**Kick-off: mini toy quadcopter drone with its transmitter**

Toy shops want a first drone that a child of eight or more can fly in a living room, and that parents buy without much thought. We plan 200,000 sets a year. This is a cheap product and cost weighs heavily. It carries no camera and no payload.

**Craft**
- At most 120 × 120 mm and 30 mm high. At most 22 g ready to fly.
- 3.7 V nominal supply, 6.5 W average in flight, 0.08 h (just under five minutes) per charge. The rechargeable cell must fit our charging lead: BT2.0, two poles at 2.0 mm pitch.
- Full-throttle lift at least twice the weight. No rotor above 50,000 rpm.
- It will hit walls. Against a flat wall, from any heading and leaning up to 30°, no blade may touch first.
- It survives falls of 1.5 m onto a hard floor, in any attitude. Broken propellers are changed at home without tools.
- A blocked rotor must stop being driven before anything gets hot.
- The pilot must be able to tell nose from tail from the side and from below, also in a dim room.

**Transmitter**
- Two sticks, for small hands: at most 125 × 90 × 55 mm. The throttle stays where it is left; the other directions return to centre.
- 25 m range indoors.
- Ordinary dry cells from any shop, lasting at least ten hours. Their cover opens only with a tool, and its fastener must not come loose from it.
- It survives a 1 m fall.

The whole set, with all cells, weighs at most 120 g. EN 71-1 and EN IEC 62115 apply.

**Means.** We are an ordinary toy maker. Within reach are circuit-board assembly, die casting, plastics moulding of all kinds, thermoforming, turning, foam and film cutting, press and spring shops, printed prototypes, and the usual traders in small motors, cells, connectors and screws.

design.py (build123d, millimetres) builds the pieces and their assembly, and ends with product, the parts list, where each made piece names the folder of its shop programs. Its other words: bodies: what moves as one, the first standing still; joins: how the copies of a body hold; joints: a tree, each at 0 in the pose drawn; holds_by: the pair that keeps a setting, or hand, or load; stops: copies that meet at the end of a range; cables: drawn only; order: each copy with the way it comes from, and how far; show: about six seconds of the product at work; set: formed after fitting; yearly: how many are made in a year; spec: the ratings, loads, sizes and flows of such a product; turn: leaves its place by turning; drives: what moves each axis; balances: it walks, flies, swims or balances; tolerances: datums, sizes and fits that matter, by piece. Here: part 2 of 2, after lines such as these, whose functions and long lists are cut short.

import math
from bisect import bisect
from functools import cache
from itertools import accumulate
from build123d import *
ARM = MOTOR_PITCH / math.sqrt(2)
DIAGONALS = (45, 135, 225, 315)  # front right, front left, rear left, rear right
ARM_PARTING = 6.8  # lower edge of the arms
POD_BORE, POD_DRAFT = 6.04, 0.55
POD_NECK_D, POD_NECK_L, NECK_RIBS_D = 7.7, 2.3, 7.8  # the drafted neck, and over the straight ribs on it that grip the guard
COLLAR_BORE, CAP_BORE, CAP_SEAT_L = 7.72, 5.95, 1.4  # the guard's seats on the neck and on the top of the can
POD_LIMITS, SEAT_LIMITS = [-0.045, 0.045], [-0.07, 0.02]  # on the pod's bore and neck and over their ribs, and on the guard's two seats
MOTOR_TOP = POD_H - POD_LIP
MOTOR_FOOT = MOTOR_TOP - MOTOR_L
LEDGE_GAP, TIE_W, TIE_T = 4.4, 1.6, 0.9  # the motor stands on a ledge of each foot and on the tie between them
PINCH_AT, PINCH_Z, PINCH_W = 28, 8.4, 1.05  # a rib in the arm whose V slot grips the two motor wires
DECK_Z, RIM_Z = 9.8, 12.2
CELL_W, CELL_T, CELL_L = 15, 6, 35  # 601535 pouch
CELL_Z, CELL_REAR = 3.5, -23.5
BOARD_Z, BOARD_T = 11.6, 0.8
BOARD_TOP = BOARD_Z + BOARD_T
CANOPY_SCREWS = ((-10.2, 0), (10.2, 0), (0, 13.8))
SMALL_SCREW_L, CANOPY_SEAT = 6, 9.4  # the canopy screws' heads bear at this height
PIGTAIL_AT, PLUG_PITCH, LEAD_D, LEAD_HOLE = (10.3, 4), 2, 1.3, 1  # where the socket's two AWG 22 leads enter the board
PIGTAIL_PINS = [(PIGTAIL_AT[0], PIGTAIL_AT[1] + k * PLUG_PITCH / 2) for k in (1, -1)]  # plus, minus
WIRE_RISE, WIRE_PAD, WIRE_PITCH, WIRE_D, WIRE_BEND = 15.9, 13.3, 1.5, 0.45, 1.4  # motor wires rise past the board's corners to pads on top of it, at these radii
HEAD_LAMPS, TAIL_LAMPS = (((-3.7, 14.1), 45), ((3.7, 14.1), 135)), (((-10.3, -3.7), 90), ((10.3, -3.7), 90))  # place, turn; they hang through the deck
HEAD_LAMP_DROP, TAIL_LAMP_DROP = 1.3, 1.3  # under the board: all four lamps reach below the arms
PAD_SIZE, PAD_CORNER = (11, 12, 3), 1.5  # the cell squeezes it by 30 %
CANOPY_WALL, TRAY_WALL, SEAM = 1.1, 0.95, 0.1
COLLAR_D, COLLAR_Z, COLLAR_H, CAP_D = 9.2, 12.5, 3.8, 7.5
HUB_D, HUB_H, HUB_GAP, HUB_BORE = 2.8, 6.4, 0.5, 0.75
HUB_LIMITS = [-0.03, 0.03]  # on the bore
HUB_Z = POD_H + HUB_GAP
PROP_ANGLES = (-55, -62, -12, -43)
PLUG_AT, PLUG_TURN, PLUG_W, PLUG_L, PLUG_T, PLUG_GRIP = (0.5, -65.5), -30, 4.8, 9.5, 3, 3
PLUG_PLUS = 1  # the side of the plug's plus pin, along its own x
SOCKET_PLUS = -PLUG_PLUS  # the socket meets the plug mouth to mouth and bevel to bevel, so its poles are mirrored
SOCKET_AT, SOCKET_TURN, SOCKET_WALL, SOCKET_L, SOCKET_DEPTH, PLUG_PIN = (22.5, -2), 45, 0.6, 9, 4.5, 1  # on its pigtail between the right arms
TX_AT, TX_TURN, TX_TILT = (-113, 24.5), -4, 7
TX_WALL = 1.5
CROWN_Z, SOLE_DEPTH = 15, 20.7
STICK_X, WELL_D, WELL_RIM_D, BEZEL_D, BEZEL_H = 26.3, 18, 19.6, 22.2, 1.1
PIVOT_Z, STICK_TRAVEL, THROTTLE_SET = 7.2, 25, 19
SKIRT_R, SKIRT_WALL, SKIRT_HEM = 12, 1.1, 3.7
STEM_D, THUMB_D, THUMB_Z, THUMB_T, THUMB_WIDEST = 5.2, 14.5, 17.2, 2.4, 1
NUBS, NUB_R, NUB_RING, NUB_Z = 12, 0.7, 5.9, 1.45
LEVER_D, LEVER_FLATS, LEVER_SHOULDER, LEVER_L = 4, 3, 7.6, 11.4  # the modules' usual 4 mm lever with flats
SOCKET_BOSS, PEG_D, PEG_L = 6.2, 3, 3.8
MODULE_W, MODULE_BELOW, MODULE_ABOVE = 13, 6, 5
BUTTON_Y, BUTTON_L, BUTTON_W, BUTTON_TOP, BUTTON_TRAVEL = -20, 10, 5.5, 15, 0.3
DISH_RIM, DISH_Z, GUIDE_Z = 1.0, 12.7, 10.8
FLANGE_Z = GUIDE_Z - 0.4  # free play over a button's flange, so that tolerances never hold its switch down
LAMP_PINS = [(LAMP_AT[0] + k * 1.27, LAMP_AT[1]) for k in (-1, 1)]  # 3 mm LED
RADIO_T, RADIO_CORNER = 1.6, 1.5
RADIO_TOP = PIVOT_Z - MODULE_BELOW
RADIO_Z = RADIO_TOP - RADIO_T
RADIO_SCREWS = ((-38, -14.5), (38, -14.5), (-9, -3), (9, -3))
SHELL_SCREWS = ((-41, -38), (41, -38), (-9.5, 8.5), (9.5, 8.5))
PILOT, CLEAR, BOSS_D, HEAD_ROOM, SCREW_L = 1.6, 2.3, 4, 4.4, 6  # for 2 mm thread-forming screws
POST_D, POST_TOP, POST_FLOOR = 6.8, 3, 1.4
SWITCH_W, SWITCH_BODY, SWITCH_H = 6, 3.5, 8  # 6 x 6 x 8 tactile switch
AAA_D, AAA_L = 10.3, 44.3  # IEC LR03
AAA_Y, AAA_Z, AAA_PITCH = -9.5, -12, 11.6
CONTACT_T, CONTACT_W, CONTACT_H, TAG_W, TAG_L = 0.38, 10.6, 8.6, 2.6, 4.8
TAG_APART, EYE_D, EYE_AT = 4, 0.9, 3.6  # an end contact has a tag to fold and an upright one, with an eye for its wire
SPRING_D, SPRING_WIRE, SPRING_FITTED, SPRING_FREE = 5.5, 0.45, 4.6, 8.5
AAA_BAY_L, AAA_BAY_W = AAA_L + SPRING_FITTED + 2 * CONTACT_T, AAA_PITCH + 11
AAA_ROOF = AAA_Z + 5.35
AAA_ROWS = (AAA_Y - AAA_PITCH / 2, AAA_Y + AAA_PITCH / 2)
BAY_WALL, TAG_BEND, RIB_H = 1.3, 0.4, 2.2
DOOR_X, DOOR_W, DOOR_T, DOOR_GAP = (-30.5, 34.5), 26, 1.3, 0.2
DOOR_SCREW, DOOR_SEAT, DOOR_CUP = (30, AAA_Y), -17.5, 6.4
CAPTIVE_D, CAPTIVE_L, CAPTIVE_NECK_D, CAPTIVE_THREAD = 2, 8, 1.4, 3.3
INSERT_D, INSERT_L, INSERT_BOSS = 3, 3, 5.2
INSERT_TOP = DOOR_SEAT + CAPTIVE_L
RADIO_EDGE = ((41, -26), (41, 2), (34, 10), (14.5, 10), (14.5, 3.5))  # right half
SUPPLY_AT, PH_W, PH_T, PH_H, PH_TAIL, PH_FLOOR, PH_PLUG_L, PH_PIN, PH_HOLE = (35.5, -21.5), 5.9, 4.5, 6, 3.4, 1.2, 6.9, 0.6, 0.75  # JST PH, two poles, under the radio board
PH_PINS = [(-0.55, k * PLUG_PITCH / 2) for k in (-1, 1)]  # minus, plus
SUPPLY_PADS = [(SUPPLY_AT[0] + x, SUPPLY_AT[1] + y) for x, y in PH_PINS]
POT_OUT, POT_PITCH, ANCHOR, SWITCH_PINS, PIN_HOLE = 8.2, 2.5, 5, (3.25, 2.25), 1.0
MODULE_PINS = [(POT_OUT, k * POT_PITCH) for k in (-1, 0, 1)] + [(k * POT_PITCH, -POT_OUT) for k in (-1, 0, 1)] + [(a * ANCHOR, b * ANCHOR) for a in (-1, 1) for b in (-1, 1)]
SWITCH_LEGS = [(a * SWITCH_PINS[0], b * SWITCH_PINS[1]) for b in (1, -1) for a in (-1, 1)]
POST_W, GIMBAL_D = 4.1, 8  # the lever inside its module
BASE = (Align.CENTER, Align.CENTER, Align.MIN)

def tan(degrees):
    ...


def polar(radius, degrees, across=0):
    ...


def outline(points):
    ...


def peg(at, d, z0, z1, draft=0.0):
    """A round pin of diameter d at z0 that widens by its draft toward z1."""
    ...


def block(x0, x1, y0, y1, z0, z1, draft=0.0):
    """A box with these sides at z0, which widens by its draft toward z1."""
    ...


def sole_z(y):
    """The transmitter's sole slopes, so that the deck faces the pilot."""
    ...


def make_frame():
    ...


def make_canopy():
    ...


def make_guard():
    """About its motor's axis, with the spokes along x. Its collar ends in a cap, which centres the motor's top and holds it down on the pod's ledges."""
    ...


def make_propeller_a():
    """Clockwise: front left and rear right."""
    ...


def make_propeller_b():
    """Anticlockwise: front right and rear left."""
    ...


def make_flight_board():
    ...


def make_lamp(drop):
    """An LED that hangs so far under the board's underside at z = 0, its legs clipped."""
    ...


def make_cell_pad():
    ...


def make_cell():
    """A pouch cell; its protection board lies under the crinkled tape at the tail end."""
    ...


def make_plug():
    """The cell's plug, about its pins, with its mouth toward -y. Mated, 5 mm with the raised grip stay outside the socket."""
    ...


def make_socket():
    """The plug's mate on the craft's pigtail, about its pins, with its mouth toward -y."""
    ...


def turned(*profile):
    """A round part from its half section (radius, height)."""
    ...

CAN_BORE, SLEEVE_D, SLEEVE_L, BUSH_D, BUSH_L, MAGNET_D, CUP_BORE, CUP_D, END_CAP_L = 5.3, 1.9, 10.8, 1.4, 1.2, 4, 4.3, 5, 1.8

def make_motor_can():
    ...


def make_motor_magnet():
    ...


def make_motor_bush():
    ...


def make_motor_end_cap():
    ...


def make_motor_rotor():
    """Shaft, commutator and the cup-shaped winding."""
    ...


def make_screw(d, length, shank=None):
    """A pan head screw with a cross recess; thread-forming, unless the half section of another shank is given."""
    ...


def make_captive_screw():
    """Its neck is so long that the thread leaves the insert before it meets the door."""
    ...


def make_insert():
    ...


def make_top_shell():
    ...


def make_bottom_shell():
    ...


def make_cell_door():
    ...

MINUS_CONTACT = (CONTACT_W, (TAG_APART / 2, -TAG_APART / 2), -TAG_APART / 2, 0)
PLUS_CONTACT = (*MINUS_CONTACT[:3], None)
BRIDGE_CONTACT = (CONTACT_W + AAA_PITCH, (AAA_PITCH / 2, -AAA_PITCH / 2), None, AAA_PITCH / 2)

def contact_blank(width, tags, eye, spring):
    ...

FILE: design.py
def make_contact(width, tags, eye, spring):
    """As fitted: its tags pass the bay's roof, and those without an eye are folded over on it.."""
    blank, rise, allowance = contact_blank(width, tags, eye, spring), BAY_WALL - TAG_BEND, math.pi / 2 * (TAG_BEND + CONTACT_T / 2)
    fold = Axis((0, rise, CONTACT_T + TAG_BEND), (1, 0, 0))
    with BuildPart() as contact:
        add(blank)
        for x in (x for x in tags if x != eye):
            beyond = lambda y: block(x - TAG_W / 2 - 0.3, x + TAG_W / 2 + 0.3, y, TAG_L + 1, -1, 1)
            add(beyond(rise), mode=Mode.SUBTRACT)
            revolve(contact.faces().sort_by_distance((x, rise + 0.01, CONTACT_T / 2))[0], fold, 90)
            add((blank & beyond(rise + allowance)).translate((0, -allowance, 0)).rotate(fold, 90))
    return contact.part


def make_end_contact():
    return make_contact(*MINUS_CONTACT)


def make_plus_contact():
    return make_contact(*PLUS_CONTACT)


def make_bridge_contact():
    return make_contact(*BRIDGE_CONTACT)


def make_cell_spring():
    with BuildPart() as spring:
        with BuildSketch():
            Circle(SPRING_D / 2)
            Circle(SPRING_D / 2 - SPRING_WIRE, mode=Mode.SUBTRACT)
        extrude(amount=SPRING_FITTED)
    return spring.part


def make_aaa_cell():
    r, can = AAA_D / 2, AAA_L - 1.2
    return turned((0, 0), (r - 0.4, 0), (r, 0.5), (r, can - 0.5), (r - 0.4, can), (1.85, can), (1.85, AAA_L), (0, AAA_L))


def radio_outline():
    return list(RADIO_EDGE) + [(-x, y) for x, y in RADIO_EDGE[::-1]]


def make_radio_board():
    sticks = [(side * STICK_X + x, y) for side in (-1, 1) for x, y in MODULE_PINS]
    switches = [(side * STICK_X + x, BUTTON_Y + y) for side in (-1, 1) for x, y in SWITCH_LEGS]
    with BuildPart() as board:
        with BuildSketch() as plan:
            Polygon(*radio_outline(), align=None)
            fillet(plan.vertices(), RADIO_CORNER)
        extrude(amount=RADIO_T)
        for spots, d in ((RADIO_SCREWS, CLEAR - 0.1), ((*sticks, *switches), PIN_HOLE), (SUPPLY_PADS, PH_HOLE), (LAMP_PINS, 0.9)):
            with Locations(*spots):
                Hole(d / 2)
    return board.part


def make_supply_socket():
    """JST B2B-PH-K, hanging from the board's underside at z = 0."""
    with BuildPart() as socket:
        add(block(-PH_T / 2, PH_T / 2, -PH_W / 2, PH_W / 2, -PH_H, 0))
        add(block(-PH_T / 2 + 0.5, PH_T / 2 - 0.5, -PH_W / 2 + 0.55, PH_W / 2 - 0.55, -PH_H, -PH_FLOOR), mode=Mode.SUBTRACT)
        add(block(-PH_T, 0, -0.55, 0.55, -PH_H, -PH_FLOOR), mode=Mode.SUBTRACT)  # keyway for the plug's rib
        for at in PH_PINS:
            add(peg(at, PH_PIN, PH_FLOOR - PH_H, PH_TAIL))
    return socket.part


def make_supply_plug():
    """JST PHR-2, as it sits in that socket."""
    end = -PH_FLOOR - PH_PLUG_L
    with BuildPart() as plug:
        add(block(0.55 - PH_T / 2, PH_T / 2 - 0.55, 0.6 - PH_W / 2, PH_W / 2 - 0.6, end, -PH_FLOOR))
        add(block(-PH_T / 2, PH_T / 2, 0.05 - PH_W / 2, PH_W / 2 - 0.05, end, end + 1))
        add(block(-PH_T / 2, 0, -0.45, 0.45, end, -PH_FLOOR))  # polarising rib
        for at in PH_PINS:  # its contacts grip the pins
            add(peg(at, PH_PIN - 0.02, -PH_H + 1, 0), mode=Mode.SUBTRACT)
    return plug.part


def wedge_room(plane, depth):
    """The room that the lever's post sweeps through its travel, in that plane."""
    half = POST_W / 2 / math.cos(math.radians(STICK_TRAVEL)) + 0.02
    wide = half + 8 * tan(STICK_TRAVEL)
    face = Face(outline([(-half, -2, -depth / 2), (half, -2, -depth / 2), (half, 0, -depth / 2), (wide, 8, -depth / 2), (-wide, 8, -depth / 2), (-half, 0, -depth / 2)]))
    return plane * Solid.extrude(face, (0, 0, depth))


def make_stick_frame():
    """The fixed part of a two-axis stick module with its two potentiometers, about the pivot."""
    half = MODULE_W / 2
    with BuildPart() as frame:
        add(block(-half, half, -half, half, -MODULE_BELOW, MODULE_ABOVE))
        add(block(0.8 - half, half - 0.8, 0.8 - half, half - 0.8, 1 - MODULE_BELOW, MODULE_ABOVE - 0.6), mode=Mode.SUBTRACT)
        add(wedge_room(Plane.YZ, MODULE_W - 2), mode=Mode.SUBTRACT)
        for plane in (Plane.YZ, Plane.XZ):
            with BuildSketch(plane.offset(half)):
                Circle(4.5)
                Rectangle(7.6, MODULE_BELOW, align=(Align.CENTER, Align.MAX))
            extrude(amount=2.7)
        Cylinder(1.28, MODULE_W + 2, rotation=(0, 90, 0), mode=Mode.SUBTRACT)
        for at in MODULE_PINS:
            add(peg(at, PIN_HOLE - 0.2, -MODULE_BELOW - RADIO_T - 1, -MODULE_BELOW))
    return frame.part


def make_stick_gimbal():
    with BuildPart() as gimbal:
        Cylinder(GIMBAL_D / 2, MODULE_W - 1.7, rotation=(0, 90, 0))
        Cylinder(1.25, MODULE_W + 1.6, rotation=(0, 90, 0))
        add(wedge_room(Plane.XZ, POST_W + 0.08), mode=Mode.SUBTRACT)
        Cylinder(0.83, GIMBAL_D + 1, rotation=(90, 0, 0), mode=Mode.SUBTRACT)
    return gimbal.part


def make_stick_lever():
    with BuildPart() as lever:
        Cylinder(POST_W / 2, POST_W, rotation=(90, 0, 0))
        Cylinder(0.8, GIMBAL_D - 0.6, rotation=(90, 0, 0))
        Box(POST_W, POST_W, LEVER_SHOULDER, align=BASE)
        extrude(lever_section(LEVER_SHOULDER), amount=LEVER_L - LEVER_SHOULDER)
        chamfer(lever.edges().group_by(Axis.Z)[-1], 0.3)
    return lever.part


def make_switch_body():
    with BuildPart() as body:
        Box(SWITCH_W, SWITCH_W, SWITCH_BODY, align=BASE)
        add(peg((0, 0), 4.5, 1.8 - BUTTON_TRAVEL, 2.6), mode=Mode.SUBTRACT)
        add(peg((0, 0), 3.58, 2, SWITCH_H), mode=Mode.SUBTRACT)
        for at in SWITCH_LEGS:
            add(peg(at, PIN_HOLE - 0.2, -RADIO_T - 1, 1.5))
    return body.part


def make_switch_plunger():
    return turned((0, 1.8), (2.2, 1.8), (2.2, 2.6), (1.75, 2.6), (1.75, SWITCH_H), (0, SWITCH_H))


def lever_section(z, less=0.0):
    """The stick's lever: round with two flats."""
    with BuildSketch(Plane.XY.offset(z), mode=Mode.PRIVATE) as section:
        Circle((LEVER_D - less) / 2)
        Rectangle(LEVER_FLATS - less, LEVER_D + 1, mode=Mode.INTERSECT)
    return section.sketch


@cache
def make_stick_skirt():
    """The dome that closes the well, with the stick's stem; about the pivot."""
    inner, stem, boss = SKIRT_R - SKIRT_WALL, STEM_D / 2, SOCKET_BOSS / 2
    at_radius = lambda sphere, r: (r, math.sqrt(sphere**2 - r**2))
    at_hem = lambda sphere: (math.sqrt(sphere**2 - SKIRT_HEM**2), SKIRT_HEM)
    root = at_radius(SKIRT_R, stem + 0.1)
    with BuildPart() as skirt:
        with BuildSketch(Plane.XZ) as half:
            with BuildLine():
                Polyline((0, LEVER_SHOULDER), (boss - 0.45, LEVER_SHOULDER), (boss - 0.06, LEVER_SHOULDER + 0.6), at_radius(inner, boss))
                RadiusArc(at_radius(inner, boss), at_hem(inner), inner)
                Line(at_hem(inner), at_hem(SKIRT_R))
                RadiusArc(at_hem(SKIRT_R), root, -SKIRT_R)
                Polyline(root, (stem, THUMB_Z), (0, THUMB_Z), (0, LEVER_SHOULDER))
            make_face()
            fillet(half.vertices().sort_by_distance((*root, 0))[0], 1.2)
        revolve(axis=Axis.Z)
        extrude(lever_section(LEVER_SHOULDER, 0.05), amount=LEVER_L + 0.2 - LEVER_SHOULDER, mode=Mode.SUBTRACT)  # grips the lever
        add(peg((0, 0), PEG_D + 0.05, THUMB_Z - PEG_L - 0.4, THUMB_Z), mode=Mode.SUBTRACT)  # takes the cap's peg and its cement
    return skirt.part


@cache
def make_thumb_cap():
    rim = THUMB_D / 2
    with BuildPart(mode=Mode.PRIVATE) as nub:
        Sphere(NUB_R)
    with BuildPart() as cap:
        with BuildSketch(Plane.XZ.shift_origin((0, 0, THUMB_Z))):
            with BuildLine():
                Polyline((0, THUMB_T), (0, 0), (STEM_D / 2 + 0.4, 0), (rim - 0.7, 0.3))
                RadiusArc((rim - 0.7, 0.3), (rim, THUMB_WIDEST), -0.72)
                RadiusArc((rim, THUMB_WIDEST), (rim - 0.6, 1.7), -0.74)
                TangentArc((0, THUMB_T), (rim - 0.6, 1.7), tangent=(1, 0))
            make_face()
        revolve(axis=Axis.Z)
        with Locations((0, 0, THUMB_Z + NUB_Z)):  # grip nubs
            with PolarLocations(NUB_RING, NUBS, 180 / NUBS):
                add(nub.part)
        add(peg((0, 0), PEG_D, THUMB_Z, THUMB_Z - PEG_L))
        chamfer(cap.edges().group_by(Axis.Z)[0], 0.3)
    return cap.part


@cache
def make_button():
    foot = RADIO_TOP + SWITCH_H
    with BuildPart() as button:
        with BuildSketch(Plane.XY.offset(FLANGE_Z)):
            RectangleRounded(BUTTON_L, BUTTON_W, 2)
        extrude(amount=BUTTON_TOP - FLANGE_Z, taper=0.7)
        fillet(button.edges().group_by(Axis.Z)[-1], 0.8)
        with BuildSketch(Plane.XY.offset(foot)):  # flange
            RectangleRounded(BUTTON_L + 2.4, BUTTON_W + 2.4, 2.5)
        extrude(amount=FLANGE_Z - foot)
        for x in (-2.2, 2.2):  # cored out on both sides of the rib that works the switch
            add(peg((x, 0), BUTTON_W - 2.4, BUTTON_TOP - 1.2, foot, 1), mode=Mode.SUBTRACT)
    return button.part


# ---------------------------------------------------------------- places
TX = Pos(*TX_AT, SOLE_DEPTH * math.cos(math.radians(TX_TILT))) * Rot(0, 0, TX_TURN) * Rot(TX_TILT, 0, 0)
PODS = [Pos(*polar(ARM, a)) * Rot(0, 0, a) for a in DIAGONALS]
MOTORS = [pod * Pos(0, 0, MOTOR_TOP) for pod in PODS]
ROTORS = [Pos(*polar(ARM, a), HUB_Z) * Rot(0, 0, turn) for a, turn in zip(DIAGONALS, PROP_ANGLES)]
MODULES = [TX * Pos(x, 0, PIVOT_Z) for x in (-STICK_X, STICK_X)]
STICKS = [MODULES[0] * Rot(-THROTTLE_SET, 0, 0), MODULES[1]]
BUTTONS = [TX * Pos(x, BUTTON_Y) for x in (-STICK_X, STICK_X)]
PLUG = Pos(*PLUG_AT, PLUG_T / 2) * Rot(0, 0, PLUG_TURN)
SOCKET = Pos(*SOCKET_AT, PLUG_T / 2 + SOCKET_WALL) * Rot(0, 0, SOCKET_TURN) * Rot(0, 180, 0)  # it lies with its bevels up, so that its leads don't cross
SUPPLY = TX * Pos(*SUPPLY_AT, RADIO_Z)
OVER = Rot(180, 0, 0)


def on_end_wall(side, y, z, inward=0):
    """A place on an end wall of the transmitter's cell bay, its z pointing into the bay and its y up."""
    return TX * Plane((side * (AAA_BAY_L / 2 - inward), y, z), x_dir=(0, -side, 0), z_dir=(-side, 0, 0)).location


if __name__ == "__main__":
    small_screw, screw = make_screw(1.4, SMALL_SCREW_L), make_screw(2, SCREW_L)
    assembly = Compound(children=[
        Location() * make_frame(),  # Frame-1
        Pos(0, 0, SEAM) * make_canopy(),  # Canopy-1
        *[p * make_guard() for p in PODS],  # Guard
        *[p * make_propeller_a() for p in ROTORS[1::2]],  # Propeller A
        *[p * make_propeller_b() for p in ROTORS[::2]],  # Propeller B
        *[p * make_motor_can() for p in MOTORS],  # Motor can
        *[p * make_motor_magnet() for p in MOTORS],  # Motor magnet
        *[p * Pos(0, 0, z) * make_motor_bush() for p in MOTORS for z in (0, BUSH_L - SLEEVE_L)],  # Motor bush
        *[p * make_motor_end_cap() for p in MOTORS],  # Motor end cap
        *[p * make_motor_rotor() for p in MOTORS],  # Motor rotor
        Pos(0, 0, BOARD_Z) * make_flight_board(),  # Flight board-1
        *[Pos(*at, BOARD_Z) * Rot(0, 0, turn) * make_lamp(HEAD_LAMP_DROP) for at, turn in HEAD_LAMPS],  # Head lamp
        *[Pos(*at, BOARD_Z) * Rot(0, 0, turn) * make_lamp(TAIL_LAMP_DROP) for at, turn in TAIL_LAMPS],  # Tail lamp
        SOCKET * make_socket(),  # Power socket-1
        Pos(0, 0, BOARD_Z - PAD_SIZE[2]) * make_cell_pad(),  # Cell pad-1
        *[Pos(*at, CANOPY_SEAT) * OVER * small_screw for at in CANOPY_SCREWS],  # Craft screw
        Pos(0, CELL_REAR, CELL_Z) * make_cell(),  # Flight battery-1
        PLUG * make_plug(),  # Battery plug-1
        TX * make_top_shell(),  # Top shell-1
        TX * make_bottom_shell(),  # Bottom shell-1
        TX * make_cell_door(),  # Cell door-1
        TX * Pos(0, 0, RADIO_Z) * make_radio_board(),  # Radio board-1
        SUPPLY * make_supply_socket(),  # Supply socket-1
        SUPPLY * make_supply_plug(),  # Supply plug-1
        MODULES[0] * make_stick_frame(),  # Throttle frame-1
        STICKS[0] * make_stick_gimbal(),  # Throttle gimbal-1
        STICKS[0] * make_stick_lever(),  # Throttle lever-1
        MODULES[1] * make_stick_frame(),  # Stick frame-1
        STICKS[1] * make_stick_gimbal(),  # Stick gimbal-1
        STICKS[1] * make_stick_lever(),  # Stick lever-1
        *[p * make_stick_skirt() for p in STICKS],  # Stick skirt
        *[p * make_thumb_cap() for p in STICKS],  # Thumb cap
        *[p * Pos(0, 0, RADIO_TOP) * make_switch_body() for p in BUTTONS],  # Switch body
        *[p * Pos(0, 0, RADIO_TOP) * make_switch_plunger() for p in BUTTONS],  # Switch plunger
        *[p * make_button() for p in BUTTONS],  # Button
        on_end_wall(1, AAA_ROWS[0], AAA_ROOF) * make_end_contact(),  # End contact-1
        on_end_wall(1, AAA_ROWS[1], AAA_ROOF) * make_plus_contact(),  # Plus contact-1
        on_end_wall(-1, AAA_Y, AAA_ROOF) * make_bridge_contact(),  # Bridge contact-1
        *[on_end_wall(side, y, AAA_Z, CONTACT_T) * make_cell_spring() for side, y in zip((1, -1), AAA_ROWS)],  # Cell spring
        *[on_end_wall(side, y, AAA_Z, CONTACT_T + SPRING_FITTED) * make_aaa_cell() for side, y in zip((1, -1), AAA_ROWS)],  # AAA cell
        *[TX * Pos(*at, RADIO_Z) * OVER * screw for at in RADIO_SCREWS],  # Transmitter screw
        *[TX * Pos(*at, POST_TOP - POST_FLOOR) * OVER * screw for at in SHELL_SCREWS],  # Transmitter screw
        TX * Pos(*DOOR_SCREW, INSERT_TOP) * make_insert(),  # Door insert-1
        TX * Pos(*DOOR_SCREW, DOOR_SEAT) * OVER * make_captive_screw(),  # Door screw-1
    ])


def spot(place, *point):
    return [round(v, 3) for v in (place * Pos(*point)).position]


def way(place, *direction):
    return [round(b - a, 5) for a, b in zip(place.position, (place * Pos(*direction)).position)]


def copies(name, *numbers):
    return [f"{name}-{k}" for k in numbers]


def cable(d, finish, place, *route):
    return {"d": d, "finish": finish, "through": [["frame", spot(place, *point), way(place, *heading)] for point, heading in route]}


def motor_wire(pod, side, finish):
    """From the end cap, out between the feet, along the arm's channel, up past the board's corner and over onto its pad."""
    start, bend, y, run, top = -TIE_W / 2 - 0.8, 1.6, side * WIRE_D / 2, DECK_Z - 0.5, BOARD_TOP + WIRE_D / 2
    rise, apart = WIRE_RISE - ARM, side * WIRE_PITCH / 2
    return cable(WIRE_D, finish, pod, ((start, y, MOTOR_FOOT), (0, 0, -1)), ((start - bend, y, MOTOR_FOOT - bend), (-1, 0, 0)), ((start - 2 * bend, y, MOTOR_FOOT), (0, 0, 1)), ((start - 2 * bend, y, run - 2), (0, 0, 1)),
                 ((start - 2 - 2 * bend, y, run), (-1, 0, 0)), ((PINCH_AT - ARM - 1, y, run), (-1, 0, 0)), ((rise + WIRE_BEND, apart, run), (-1, 0, 0)), ((rise, apart, run + WIRE_BEND), (0, 0, 1)),
                 ((rise, apart, top - WIRE_BEND), (0, 0, 1)), ((rise - WIRE_BEND, apart, top), (-1, 0, 0)), ((WIRE_PAD - ARM, apart, top), (-1, 0, 0)))


def battery_lead(finish, side, shift):
    end, heading = spot(PLUG, side * PLUG_PITCH / 2, PLUG_L / 2, 0), way(PLUG, 0, -1, 0)
    moved = lambda x, y, z: (x + shift[0], y + shift[1], z + shift[2])
    return cable(LEAD_D, finish, Location(), ((CELL_W / 2 - 1.1, CELL_REAR, CELL_Z + 3.9 - 1.5 * bool(any(shift))), (0.35, -1, 0)), (moved(9.7, -31, 6), (0.25, -1, -0.25)), (moved(12.2, -43.5, 3.2), (0.05, -1, -0.2)), (moved(10.3, -53.5, 2.2), (-0.6, -1, 0)), (end, heading))


def pigtail(finish, side, pin):
    """From the flight board down through the deck and out to the socket, where both halves of the connector can be held."""
    x, y = pin
    return cable(LEAD_D, finish, Location(), ((x, y, BOARD_Z), (0, 0, -1)), ((x, y, DECK_Z - 1), (0, 0, -1)), ((x + 4.2, y - 0.3, 3.6), (1, -0.2, -0.5)), (spot(SOCKET, side * PLUG_PITCH / 2, SOCKET_L / 2, 0), way(SOCKET, 0, -1, 0)))


def supply_wire(row, pad, out, finish):
    """From the eye of a contact's upright tag, in a loop through the right grip, up into the plug: slack to reach it with the shells open."""
    x, y = pad
    eye, end, bend = (AAA_BAY_L / 2, row + TAG_APART / 2, AAA_ROOF + EYE_AT), RADIO_Z - PH_FLOOR - PH_PLUG_L, 3 + out
    return cable(0.8, finish, TX, (eye, (1, 0, 0)), ((32, eye[1], -4.2), (1, 0, -0.2)), ((43 + out, eye[1] - 10, -6.5), (0, -1, -0.2)), ((43 + out, y - bend - 2, end - bend), (0, -1, 0)),
                 (((43 + out + x) / 2, y - bend - 6 - out / 2, end - bend), (-1, 0, 0)), ((x, y - bend - 2, end - bend), (0, 1, 0)), ((x, y - bend, end - bend), (0, 1, 0)), ((x, y, end), (0, 0, 1)))


CORNERS = ("front right", "front left", "rear left", "rear right")
PROPELLERS = ("Propeller B-1", "Propeller A-1", "Propeller B-2", "Propeller A-2")
SPINS = (1, -1, 1, -1)
MOTOR = "coreless brushed motor 0615, 3.7 V, 3.7 W, 50000 rpm"
THROTTLE_MODULE = "two-axis throttle stick module with two 10k potentiometers, friction fore and aft, centring spring sideways"
MODULE = "two-axis stick module with two 10k potentiometers, centring springs on both axes"
SIDES = (("left", "Throttle"), ("right", "Stick"))
SWITCH = "tactile switch 6 x 6 x 8, 1.6 N"
UP, TX_UP, TX_DOWN, DOWN = [0, 0, 1], way(TX, 0, 0, 1), way(TX, 0, 0, -1), [0, 0, -1]
HINGE_Y = way(TX, 0, math.cos(math.radians(TX_TILT)), -math.sin(math.radians(TX_TILT)))


def spin(turns):
    return {f"{corner} rotor": 360 * turns * hand for corner, hand in zip(CORNERS, SPINS)}


def moulded(folder, material, finish="black plastic"):
    return {"folder": folder, "material": material, "finish": finish}


product = {
    "name": "Mini toy quadcopter drone with transmitter",
    "yearly": 200000,
    "pieces": {
        "Frame": moulded("frame", "PP"),
        "Canopy": moulded("canopy", "ABS"),
        "Guard": moulded("guard", "PP"),
        "Propeller A": moulded("propeller_a", "PP", "#9be614 plastic"),
        "Propeller B": moulded("propeller_b", "PP", "#9be614 plastic"),
        "Motor can": {"bought": MOTOR, "material": "steel DC01", "finish": "nickel", "grams": 0.65},
        "Motor magnet": {"bought": MOTOR, "material": "neodymium", "finish": "nickel", "grams": 0.66},
        "Motor bush": {"bought": MOTOR, "material": "sintered bronze", "finish": "bronze", "grams": 0.01},
        "Motor end cap": {"bought": MOTOR, "material": "PA6", "finish": "black plastic", "grams": 0.05},
        "Motor rotor": {"bought": MOTOR, "material": "copper", "finish": "copper", "grams": 0.32},
        "Flight board": {"folder": "flight_board", "material": "FR4", "finish": "green"},
        "Head lamp": {"bought": "green LED, 3 mm, diffused, rimless, 2.1 V 20 mA", "finish": "green plastic", "grams": 0.06},
        "Tail lamp": {"bought": "red LED, 3 mm, diffused, rimless, 2 V 20 mA", "finish": "red plastic", "grams": 0.06},
        "Power socket": {"bought": "BT2.0 socket on a pigtail of AWG 22, 2 poles, 2.0 mm pitch, 9 A", "material": "PA6", "finish": "white plastic", "grams": 0.35},
        "Cell pad": {"folder": "cell_pad", "material": "foam", "finish": "black foam"},
        "Craft screw": {"bought": f"TAPPING 1.4x{SMALL_SCREW_L}"},
        "Flight battery": {"bought": "lithium polymer battery 601535, 3.7 V 0.19 Ah 30C, with protection board and thermistor", "finish": "#c9962e plastic", "grams": 5.6},  # two leads only: the thermistor trips the protection board itself
        "Battery plug": {"bought": "BT2.0 plug, 2 poles, 2.0 mm pitch, 9 A", "material": "PA6", "finish": "white plastic", "grams": 0.2},
        "Top shell": moulded("top_shell", "ABS"),
        "Bottom shell": moulded("bottom_shell", "ABS"),
        "Cell door": moulded("cell_door", "ABS"),
        "Radio board": {"folder": "radio_board", "material": "FR4", "finish": "green"},
        "Supply socket": {"bought": "JST B2B-PH-K socket, 2 poles, 2.0 mm pitch, 2 A", "material": "PA6", "finish": "white plastic", "grams": 0.12},
        "Supply plug": {"bought": "JST PHR-2 plug with two leads, 2.0 mm pitch, 2 A", "material": "PA6", "finish": "white plastic", "grams": 0.1},
        "Throttle frame": {"bought": THROTTLE_MODULE, "material": "steel DC01", "finish": "zinc steel", "grams": 3.6},
        "Throttle gimbal": {"bought": THROTTLE_MODULE, "material": "acetal (POM)", "finish": "blue plastic", "grams": 0.6},  # the colour tells the two modules apart
        "Throttle lever": {"bought": THROTTLE_MODULE, "material": "acetal (POM)", "finish": "blue plastic", "grams": 0.3},
        "Stick frame": {"bought": MODULE, "material": "steel DC01", "finish": "zinc steel", "grams": 3.6},
        "Stick gimbal": {"bought": MODULE, "material": "acetal (POM)", "finish": "white plastic", "grams": 0.6},
        "Stick lever": {"bought": MODULE, "material": "acetal (POM)", "finish": "black plastic", "grams": 0.3},
        "Stick skirt": moulded("stick_skirt", "ABS"),
        "Thumb cap": moulded("thumb_cap", "ABS"),
        "Switch body": {"bought": SWITCH, "material": "PA6", "finish": "black plastic", "grams": 0.25},
        "Switch plunger": {"bought": SWITCH, "material": "PA6", "finish": "black plastic", "grams": 0.08},
        "Button": moulded("button", "ABS"),
        "End contact": {"folder": "end_contact", "material": "brass C260", "finish": "nickel", "set": True},
        "Plus contact": {"folder": "plus_contact", "material": "brass C260", "finish": "nickel", "set": True},
        "Bridge contact": {"folder": "bridge_contact", "material": "brass C260", "finish": "nickel", "set": True},
        "Cell spring": {"folder": "cell_spring", "material": "spring steel", "finish": "nickel"},
        "AAA cell": {"bought": "CELL AAA", "grams": 11.5},
        "Transmitter screw": {"bought": f"TAPPING 2x{SCREW_L}"},
        "Door insert": {"bought": f"INSERT M{CAPTIVE_D}x{INSERT_L}"},
        "Door screw": {"bought": f"captive pan head screw M{CAPTIVE_D} x {CAPTIVE_L} with a waisted shank, cross recess", "material": "cold-heading steel C10C", "finish": "zinc steel", "grams": 0.22,
                       "threads": [{"male": True, "d": CAPTIVE_D, "pitch": 0.4, "from": [0, 0, CAPTIVE_THREAD - CAPTIVE_L], "to": [0, 0, -CAPTIVE_L]}]},
    },
    "bodies": {
        "frame": ["Frame-1"],
        **{f"{corner} propeller": [f"Motor rotor-{k + 1}", PROPELLERS[k]] for k, corner in enumerate(CORNERS)},
        **{f"{side} gimbal": [f"{module} gimbal-1"] for side, module in SIDES},
        **{f"{side} stick": [f"{module} lever-1", f"Stick skirt-{k}", f"Thumb cap-{k}"] for k, (side, module) in enumerate(SIDES, 1)},
        "mode key": ["Button-1", "Switch plunger-1"],  # a button only stands on its plunger, with free play above its flange
        "power key": ["Button-2", "Switch plunger-2"],
    },

    "joins": [
        *[[f"{name}-{k}", "Frame-1", "press"] for name in ("Motor can", "Guard") for k in (1, 2, 3, 4)],
        *[[f"Guard-{k}", f"Motor can-{k}", "press"] for k in (1, 2, 3, 4)],
        *[[PROPELLERS[k], f"Motor rotor-{k + 1}", "press"] for k in range(4)],
        *[[f"{name}-{k}", "Flight board-1", "solder"] for name in ("Head lamp", "Tail lamp") for k in (1, 2)],
        ["Cell pad-1", "Flight board-1", "glue"],  # self-adhesive
        *[[name, "Radio board-1", "solder"] for name in ("Throttle frame-1", "Stick frame-1", "Switch body-1", "Switch body-2", "Supply socket-1")],
        ["Supply plug-1", "Supply socket-1", "press"],
        ["Door insert-1", "Bottom shell-1", "press"],  # set hot
        *[[f"Stick skirt-{k}", f"{module} lever-1", "press"] for k, (_, module) in enumerate(SIDES, 1)],
        *[[f"Stick skirt-{k}", f"Thumb cap-{k}", "glue"] for k in (1, 2)],  # cap and skirt are moulded apart and cemented
        *[[name, "Bottom shell-1", "stake"] for name in ("End contact-1", "Plus contact-1", "Bridge contact-1")],  # their tags are folded over, not peened
        ["Cell spring-1", "End contact-1", "solder"],
        ["Cell spring-2", "Bridge contact-1", "solder"],
    ],
    "tolerances": {  # the seats that hold by their grip alone are tight at both limits
        **{name: {"features": [{"at": [HUB_BORE / 2, 0, HUB_H / 3], "size": HUB_LIMITS}]} for name in ("Propeller A", "Propeller B")},
        "Guard": {"features": [{"at": [CAP_BORE / 2, 0, MOTOR_TOP - CAP_SEAT_L / 2], "size": SEAT_LIMITS}, {"at": [COLLAR_BORE / 2, 0, COLLAR_Z + POD_NECK_L / 2], "size": SEAT_LIMITS}]},
        "Frame": {"features": [{"at": spot(pod, d / 2, 0, z), "size": POD_LIMITS} for pod in PODS for d, z in ((POD_BORE + 2 * (ARM_PARTING - MOTOR_FOOT) * tan(POD_DRAFT), ARM_PARTING), (POD_NECK_D, COLLAR_Z))]},
    },
    "joints": [
        *[{"name": f"{corner} rotor", "type": "hinge", "on": "frame", "moves": f"{corner} propeller", "at": spot(place, 0, 0, 0), "axis": UP} for corner, place in zip(CORNERS, MOTORS)],
        {"name": "throttle", "type": "hinge", "on": "frame", "moves": "left gimbal", "at": spot(STICKS[0], 0, 0, 0), "axis": way(TX, -1, 0, 0), "range": [-STICK_TRAVEL - THROTTLE_SET, STICK_TRAVEL - THROTTLE_SET], "holds_by": ["Throttle gimbal-1", "Throttle frame-1"]},
        # a hand moves the other stick axes and the buttons; springs inside the bought modules and switches bring them back
        {"name": "yaw", "type": "hinge", "on": "left gimbal", "moves": "left stick", "at": spot(STICKS[0], 0, 0, 0), "axis": way(STICKS[0], 0, 1, 0), "range": [-STICK_TRAVEL, STICK_TRAVEL], "holds_by": "hand"},
        {"name": "pitch", "type": "hinge", "on": "frame", "moves": "right gimbal", "at": spot(STICKS[1], 0, 0, 0), "axis": way(TX, -1, 0, 0), "range": [-STICK_TRAVEL, STICK_TRAVEL], "holds_by": "hand"},
        {"name": "roll", "type": "hinge", "on": "right gimbal", "moves": "right stick", "at": spot(STICKS[1], 0, 0, 0), "axis": way(STICKS[1], 0, 1, 0), "range": [-STICK_TRAVEL, STICK_TRAVEL], "holds_by": "hand"},
        *[{"name": f"{name} button", "type": "slide", "on": "frame", "moves": f"{name} key", "at": spot(place, 0, 0, GUIDE_Z), "axis": TX_DOWN, "range": [0, BUTTON_TRAVEL], "holds_by": "hand"} for name, place in zip(("mode", "power"), BUTTONS)],
    ],
    "stops": [
        *[{"joint": joint, "at": end - offset, "between": [f"{module} lever-1", f"{module} {other}-1"]} for joint, module, other, offset in (("throttle", "Throttle", "frame", THROTTLE_SET), ("yaw", "Throttle", "gimbal", 0), ("pitch", "Stick", "frame", 0), ("roll", "Stick", "gimbal", 0)) for end in (-STICK_TRAVEL, STICK_TRAVEL)],
        *[{"joint": f"{name} button", "at": end, "between": [f"Switch plunger-{k}", f"Switch body-{k}"]} for k, name in ((1, "mode"), (2, "power")) for end in (0, BUTTON_TRAVEL)],
    ],
    # Each rotor lifts 5.4 g in the hover and about 13 g at 40000 rpm, 0.6 mN m and 1 A (0.7 mN m an ampere, 0.74 ohm); the speed listed is the motor's without load
    "drives": [{"joint": f"{corner} rotor", "by": [f"Motor can-{k + 1}", f"Motor rotor-{k + 1}"], "rated": 0.0003, "peak": 0.0006, "speed": 50000 * 6, "brake": False} for k, corner in enumerate(CORNERS)],
    "balances": True,  # only the craft flies: 21.6 g, with its centre of mass within 2.5 mm of the middle of the rotors
    # Craft: VBAT, 3.7 V from the flight battery (5.7 A) through its lead, the 9 A plug and socket, and the pigtail to J1, all AWG 22: 2.3 A in hover and 4.1 A at most. The plug is the only switch.
    #   +3V0 from regulator U4, 50 mA: controller U1, radio U2, gyro and accelerometer U3, green head lamps D5 and D6, red tail lamps D7 and D8.
    #   Motors: front right Q1 at M1, front left Q2 at M2, rear left Q3 at M3, rear right Q4 at M4, each by two wires in its arm, with its own shunt, R19 to R22.
    #   A blocked motor would take 5 A. U1 reads each shunt in every pulse and shortens the pulses to hold a mean of 1 A, also at the start. A motor that stays at this limit
    #   for 0.2 s with pulses under 40 % is blocked: all four stop, its winding at most 6 K warmer, until the throttle has been closed. So they do when a motor draws too little current to be turning a propeller, the link is lost or the cell is flat.
    # Transmitter: 3 V from two AAA cells through two wires and the supply plug to J1, 40 mA, and 240 mA while the buzzer sounds: controller U1, radio U2, sticks RV1 to RV4,
    #   switches SW1 and SW2, lamp and buzzer. U1 and its converter work down to 1.8 V and U2 to 1.9 V; U1 warns at 2.2 V and stops sending at 2.1 V.
    "cables": [
        *[motor_wire(pod, side, f"{colour} plastic") for pod, hand in zip(PODS, SPINS) for side, colour in zip((1, -1), ("red", "blue") if hand < 0 else ("white", "black"))],
        battery_lead("red plastic", PLUG_PLUS, (0, 0, 0)),
        battery_lead("black plastic", -PLUG_PLUS, (-0.3, 1.2, -1.35)),
        pigtail("red plastic", SOCKET_PLUS, PIGTAIL_PINS[0]),
        pigtail("black plastic", -SOCKET_PLUS, PIGTAIL_PINS[1]),
        supply_wire(AAA_ROWS[0], SUPPLY_PADS[0], 0, "black plastic"),
        supply_wire(AAA_ROWS[1], SUPPLY_PADS[1], 1.2, "red plastic"),
    ],
    "order": [
        {"put": ["Frame-1"]},
        *[{"put": [f"Motor can-{k}", f"Motor magnet-{k}", *copies("Motor bush", 2 * k - 1, 2 * k), f"Motor end cap-{k}", f"Motor rotor-{k}"], "from": UP, "travel": 16} for k in (1, 2, 3, 4)],
        {"group": "flight electronics", "steps": [{"put": ["Flight board-1"]}, {"put": copies("Head lamp", 1, 2) + copies("Tail lamp", 1, 2), "from": DOWN, "travel": 6}, {"put": ["Cell pad-1"], "from": DOWN, "travel": 6}]},
        {"put": ["@flight electronics"], "from": UP, "travel": 20},
        {"put": ["Power socket-1"], "from": [1, 0, 0], "travel": 20},  # its leads are pushed up through deck and board, and soldered from above with the motor wires
        {"put": ["Canopy-1"], "from": UP, "travel": 15},
        {"put": copies("Craft screw", 1, 2, 3), "from": DOWN, "travel": 16},
        {"put": copies("Guard", 1, 2, 3, 4), "from": UP, "travel": 14},  # their rings overhang the canopy
        {"put": list(PROPELLERS), "from": UP, "travel": 8},
        {"put": ["Flight battery-1"], "from": [0, -1, 0], "travel": 36},
        {"put": ["Battery plug-1"], "from": UP, "travel": 10},  # comes on the battery's lead, and is left unplugged
        {"group": "radio electronics", "steps": [
            {"put": ["Radio board-1"]},
            {"put": ["Supply socket-1"], "from": TX_DOWN, "travel": 8},
            *[{"put": [f"{module} {part}-1" for part in ("frame", "gimbal", "lever")], "from": TX_UP, "travel": 8} for _, module in SIDES],
            *[{"put": [f"Switch body-{k}", f"Switch plunger-{k}"], "from": TX_UP, "travel": 8} for k in (1, 2)],
            *[{"put": [f"Stick skirt-{k}"], "from": way(place, 0, 0, 1), "travel": 16} for k, place in zip((1, 2), STICKS)]]},
        {"group": "minus contact", "steps": [{"put": ["End contact-1"]}, {"put": ["Cell spring-1"], "from": way(TX, -1, 0, 0), "travel": 5}]},
        {"group": "bridge", "steps": [{"put": ["Bridge contact-1"]}, {"put": ["Cell spring-2"], "from": way(TX, 1, 0, 0), "travel": 5}]},
        {"group": "lower half", "steps": [{"put": ["Bottom shell-1"]}, {"put": ["Door insert-1"], "from": TX_UP, "travel": 15}, *[{"put": [name], "from": TX_DOWN, "travel": 22} for name in ("@minus contact", "Plus contact-1", "@bridge")]]},
        {"group": "transmitter", "steps": [
            {"put": ["Top shell-1"]},
            {"put": copies("Button", 1, 2), "from": TX_DOWN, "travel": 18},
            {"put": ["@radio electronics"], "from": TX_DOWN, "travel": 30},
            {"put": copies("Transmitter screw", 1, 2, 3, 4), "from": TX_DOWN, "travel": 12},
            {"put": ["Supply plug-1"], "from": TX_DOWN, "travel": 8},  # its leads are already soldered to the contacts of the lower half
            {"put": ["@lower half"], "from": TX_DOWN, "travel": 15},
            {"put": copies("Transmitter screw", 5, 6, 7, 8), "from": TX_DOWN, "travel": 32},
            {"put": copies("AAA cell", 1, 2), "from": TX_DOWN, "travel": 18},
            {"put": ["Cell door-1"], "turn": {"at": spot(TX, DOOR_X[0], AAA_Y, sole_z(AAA_Y) + TX_WALL), "axis": HINGE_Y, "angle": 5}, "path": [way(TX, 2.2, 0, -0.15), way(TX, 0, 0, -10)]},
            {"put": ["Door screw-1"], "from": TX_DOWN, "travel": 12},
            *[{"put": [f"Thumb cap-{k}"], "from": way(place, 0, 0, 1), "travel": 8} for k, place in zip((1, 2), STICKS)]]},
        {"put": ["@transmitter"], "from": UP, "travel": 30},
    ],
    "show": [
        {"move": {"power button": BUTTON_TRAVEL, "throttle": -STICK_TRAVEL - THROTTLE_SET}, "seconds": 0.8},
        {"light": True, "seconds": 0.3},
        {"move": {"power button": 0, "throttle": 5, **spin(3)}, "seconds": 1.5},
        {"move": {"pitch": 22, "yaw": 17, **spin(8)}, "seconds": 1.2, "steady": True},
        {"move": {"pitch": -15, "roll": 22, "yaw": -17, "mode button": BUTTON_TRAVEL, **spin(13)}, "seconds": 1.2, "steady": True},
        {"move": {"pitch": 0, "roll": 0, "yaw": 0, "throttle": 0, "mode button": 0, **spin(17)}, "seconds": 1.2},
    ],
    "spec": {"grams": 105, "volts": 3.7, "watts": 6.5, "run_hours": 0.08, "rpm": 50000},
}
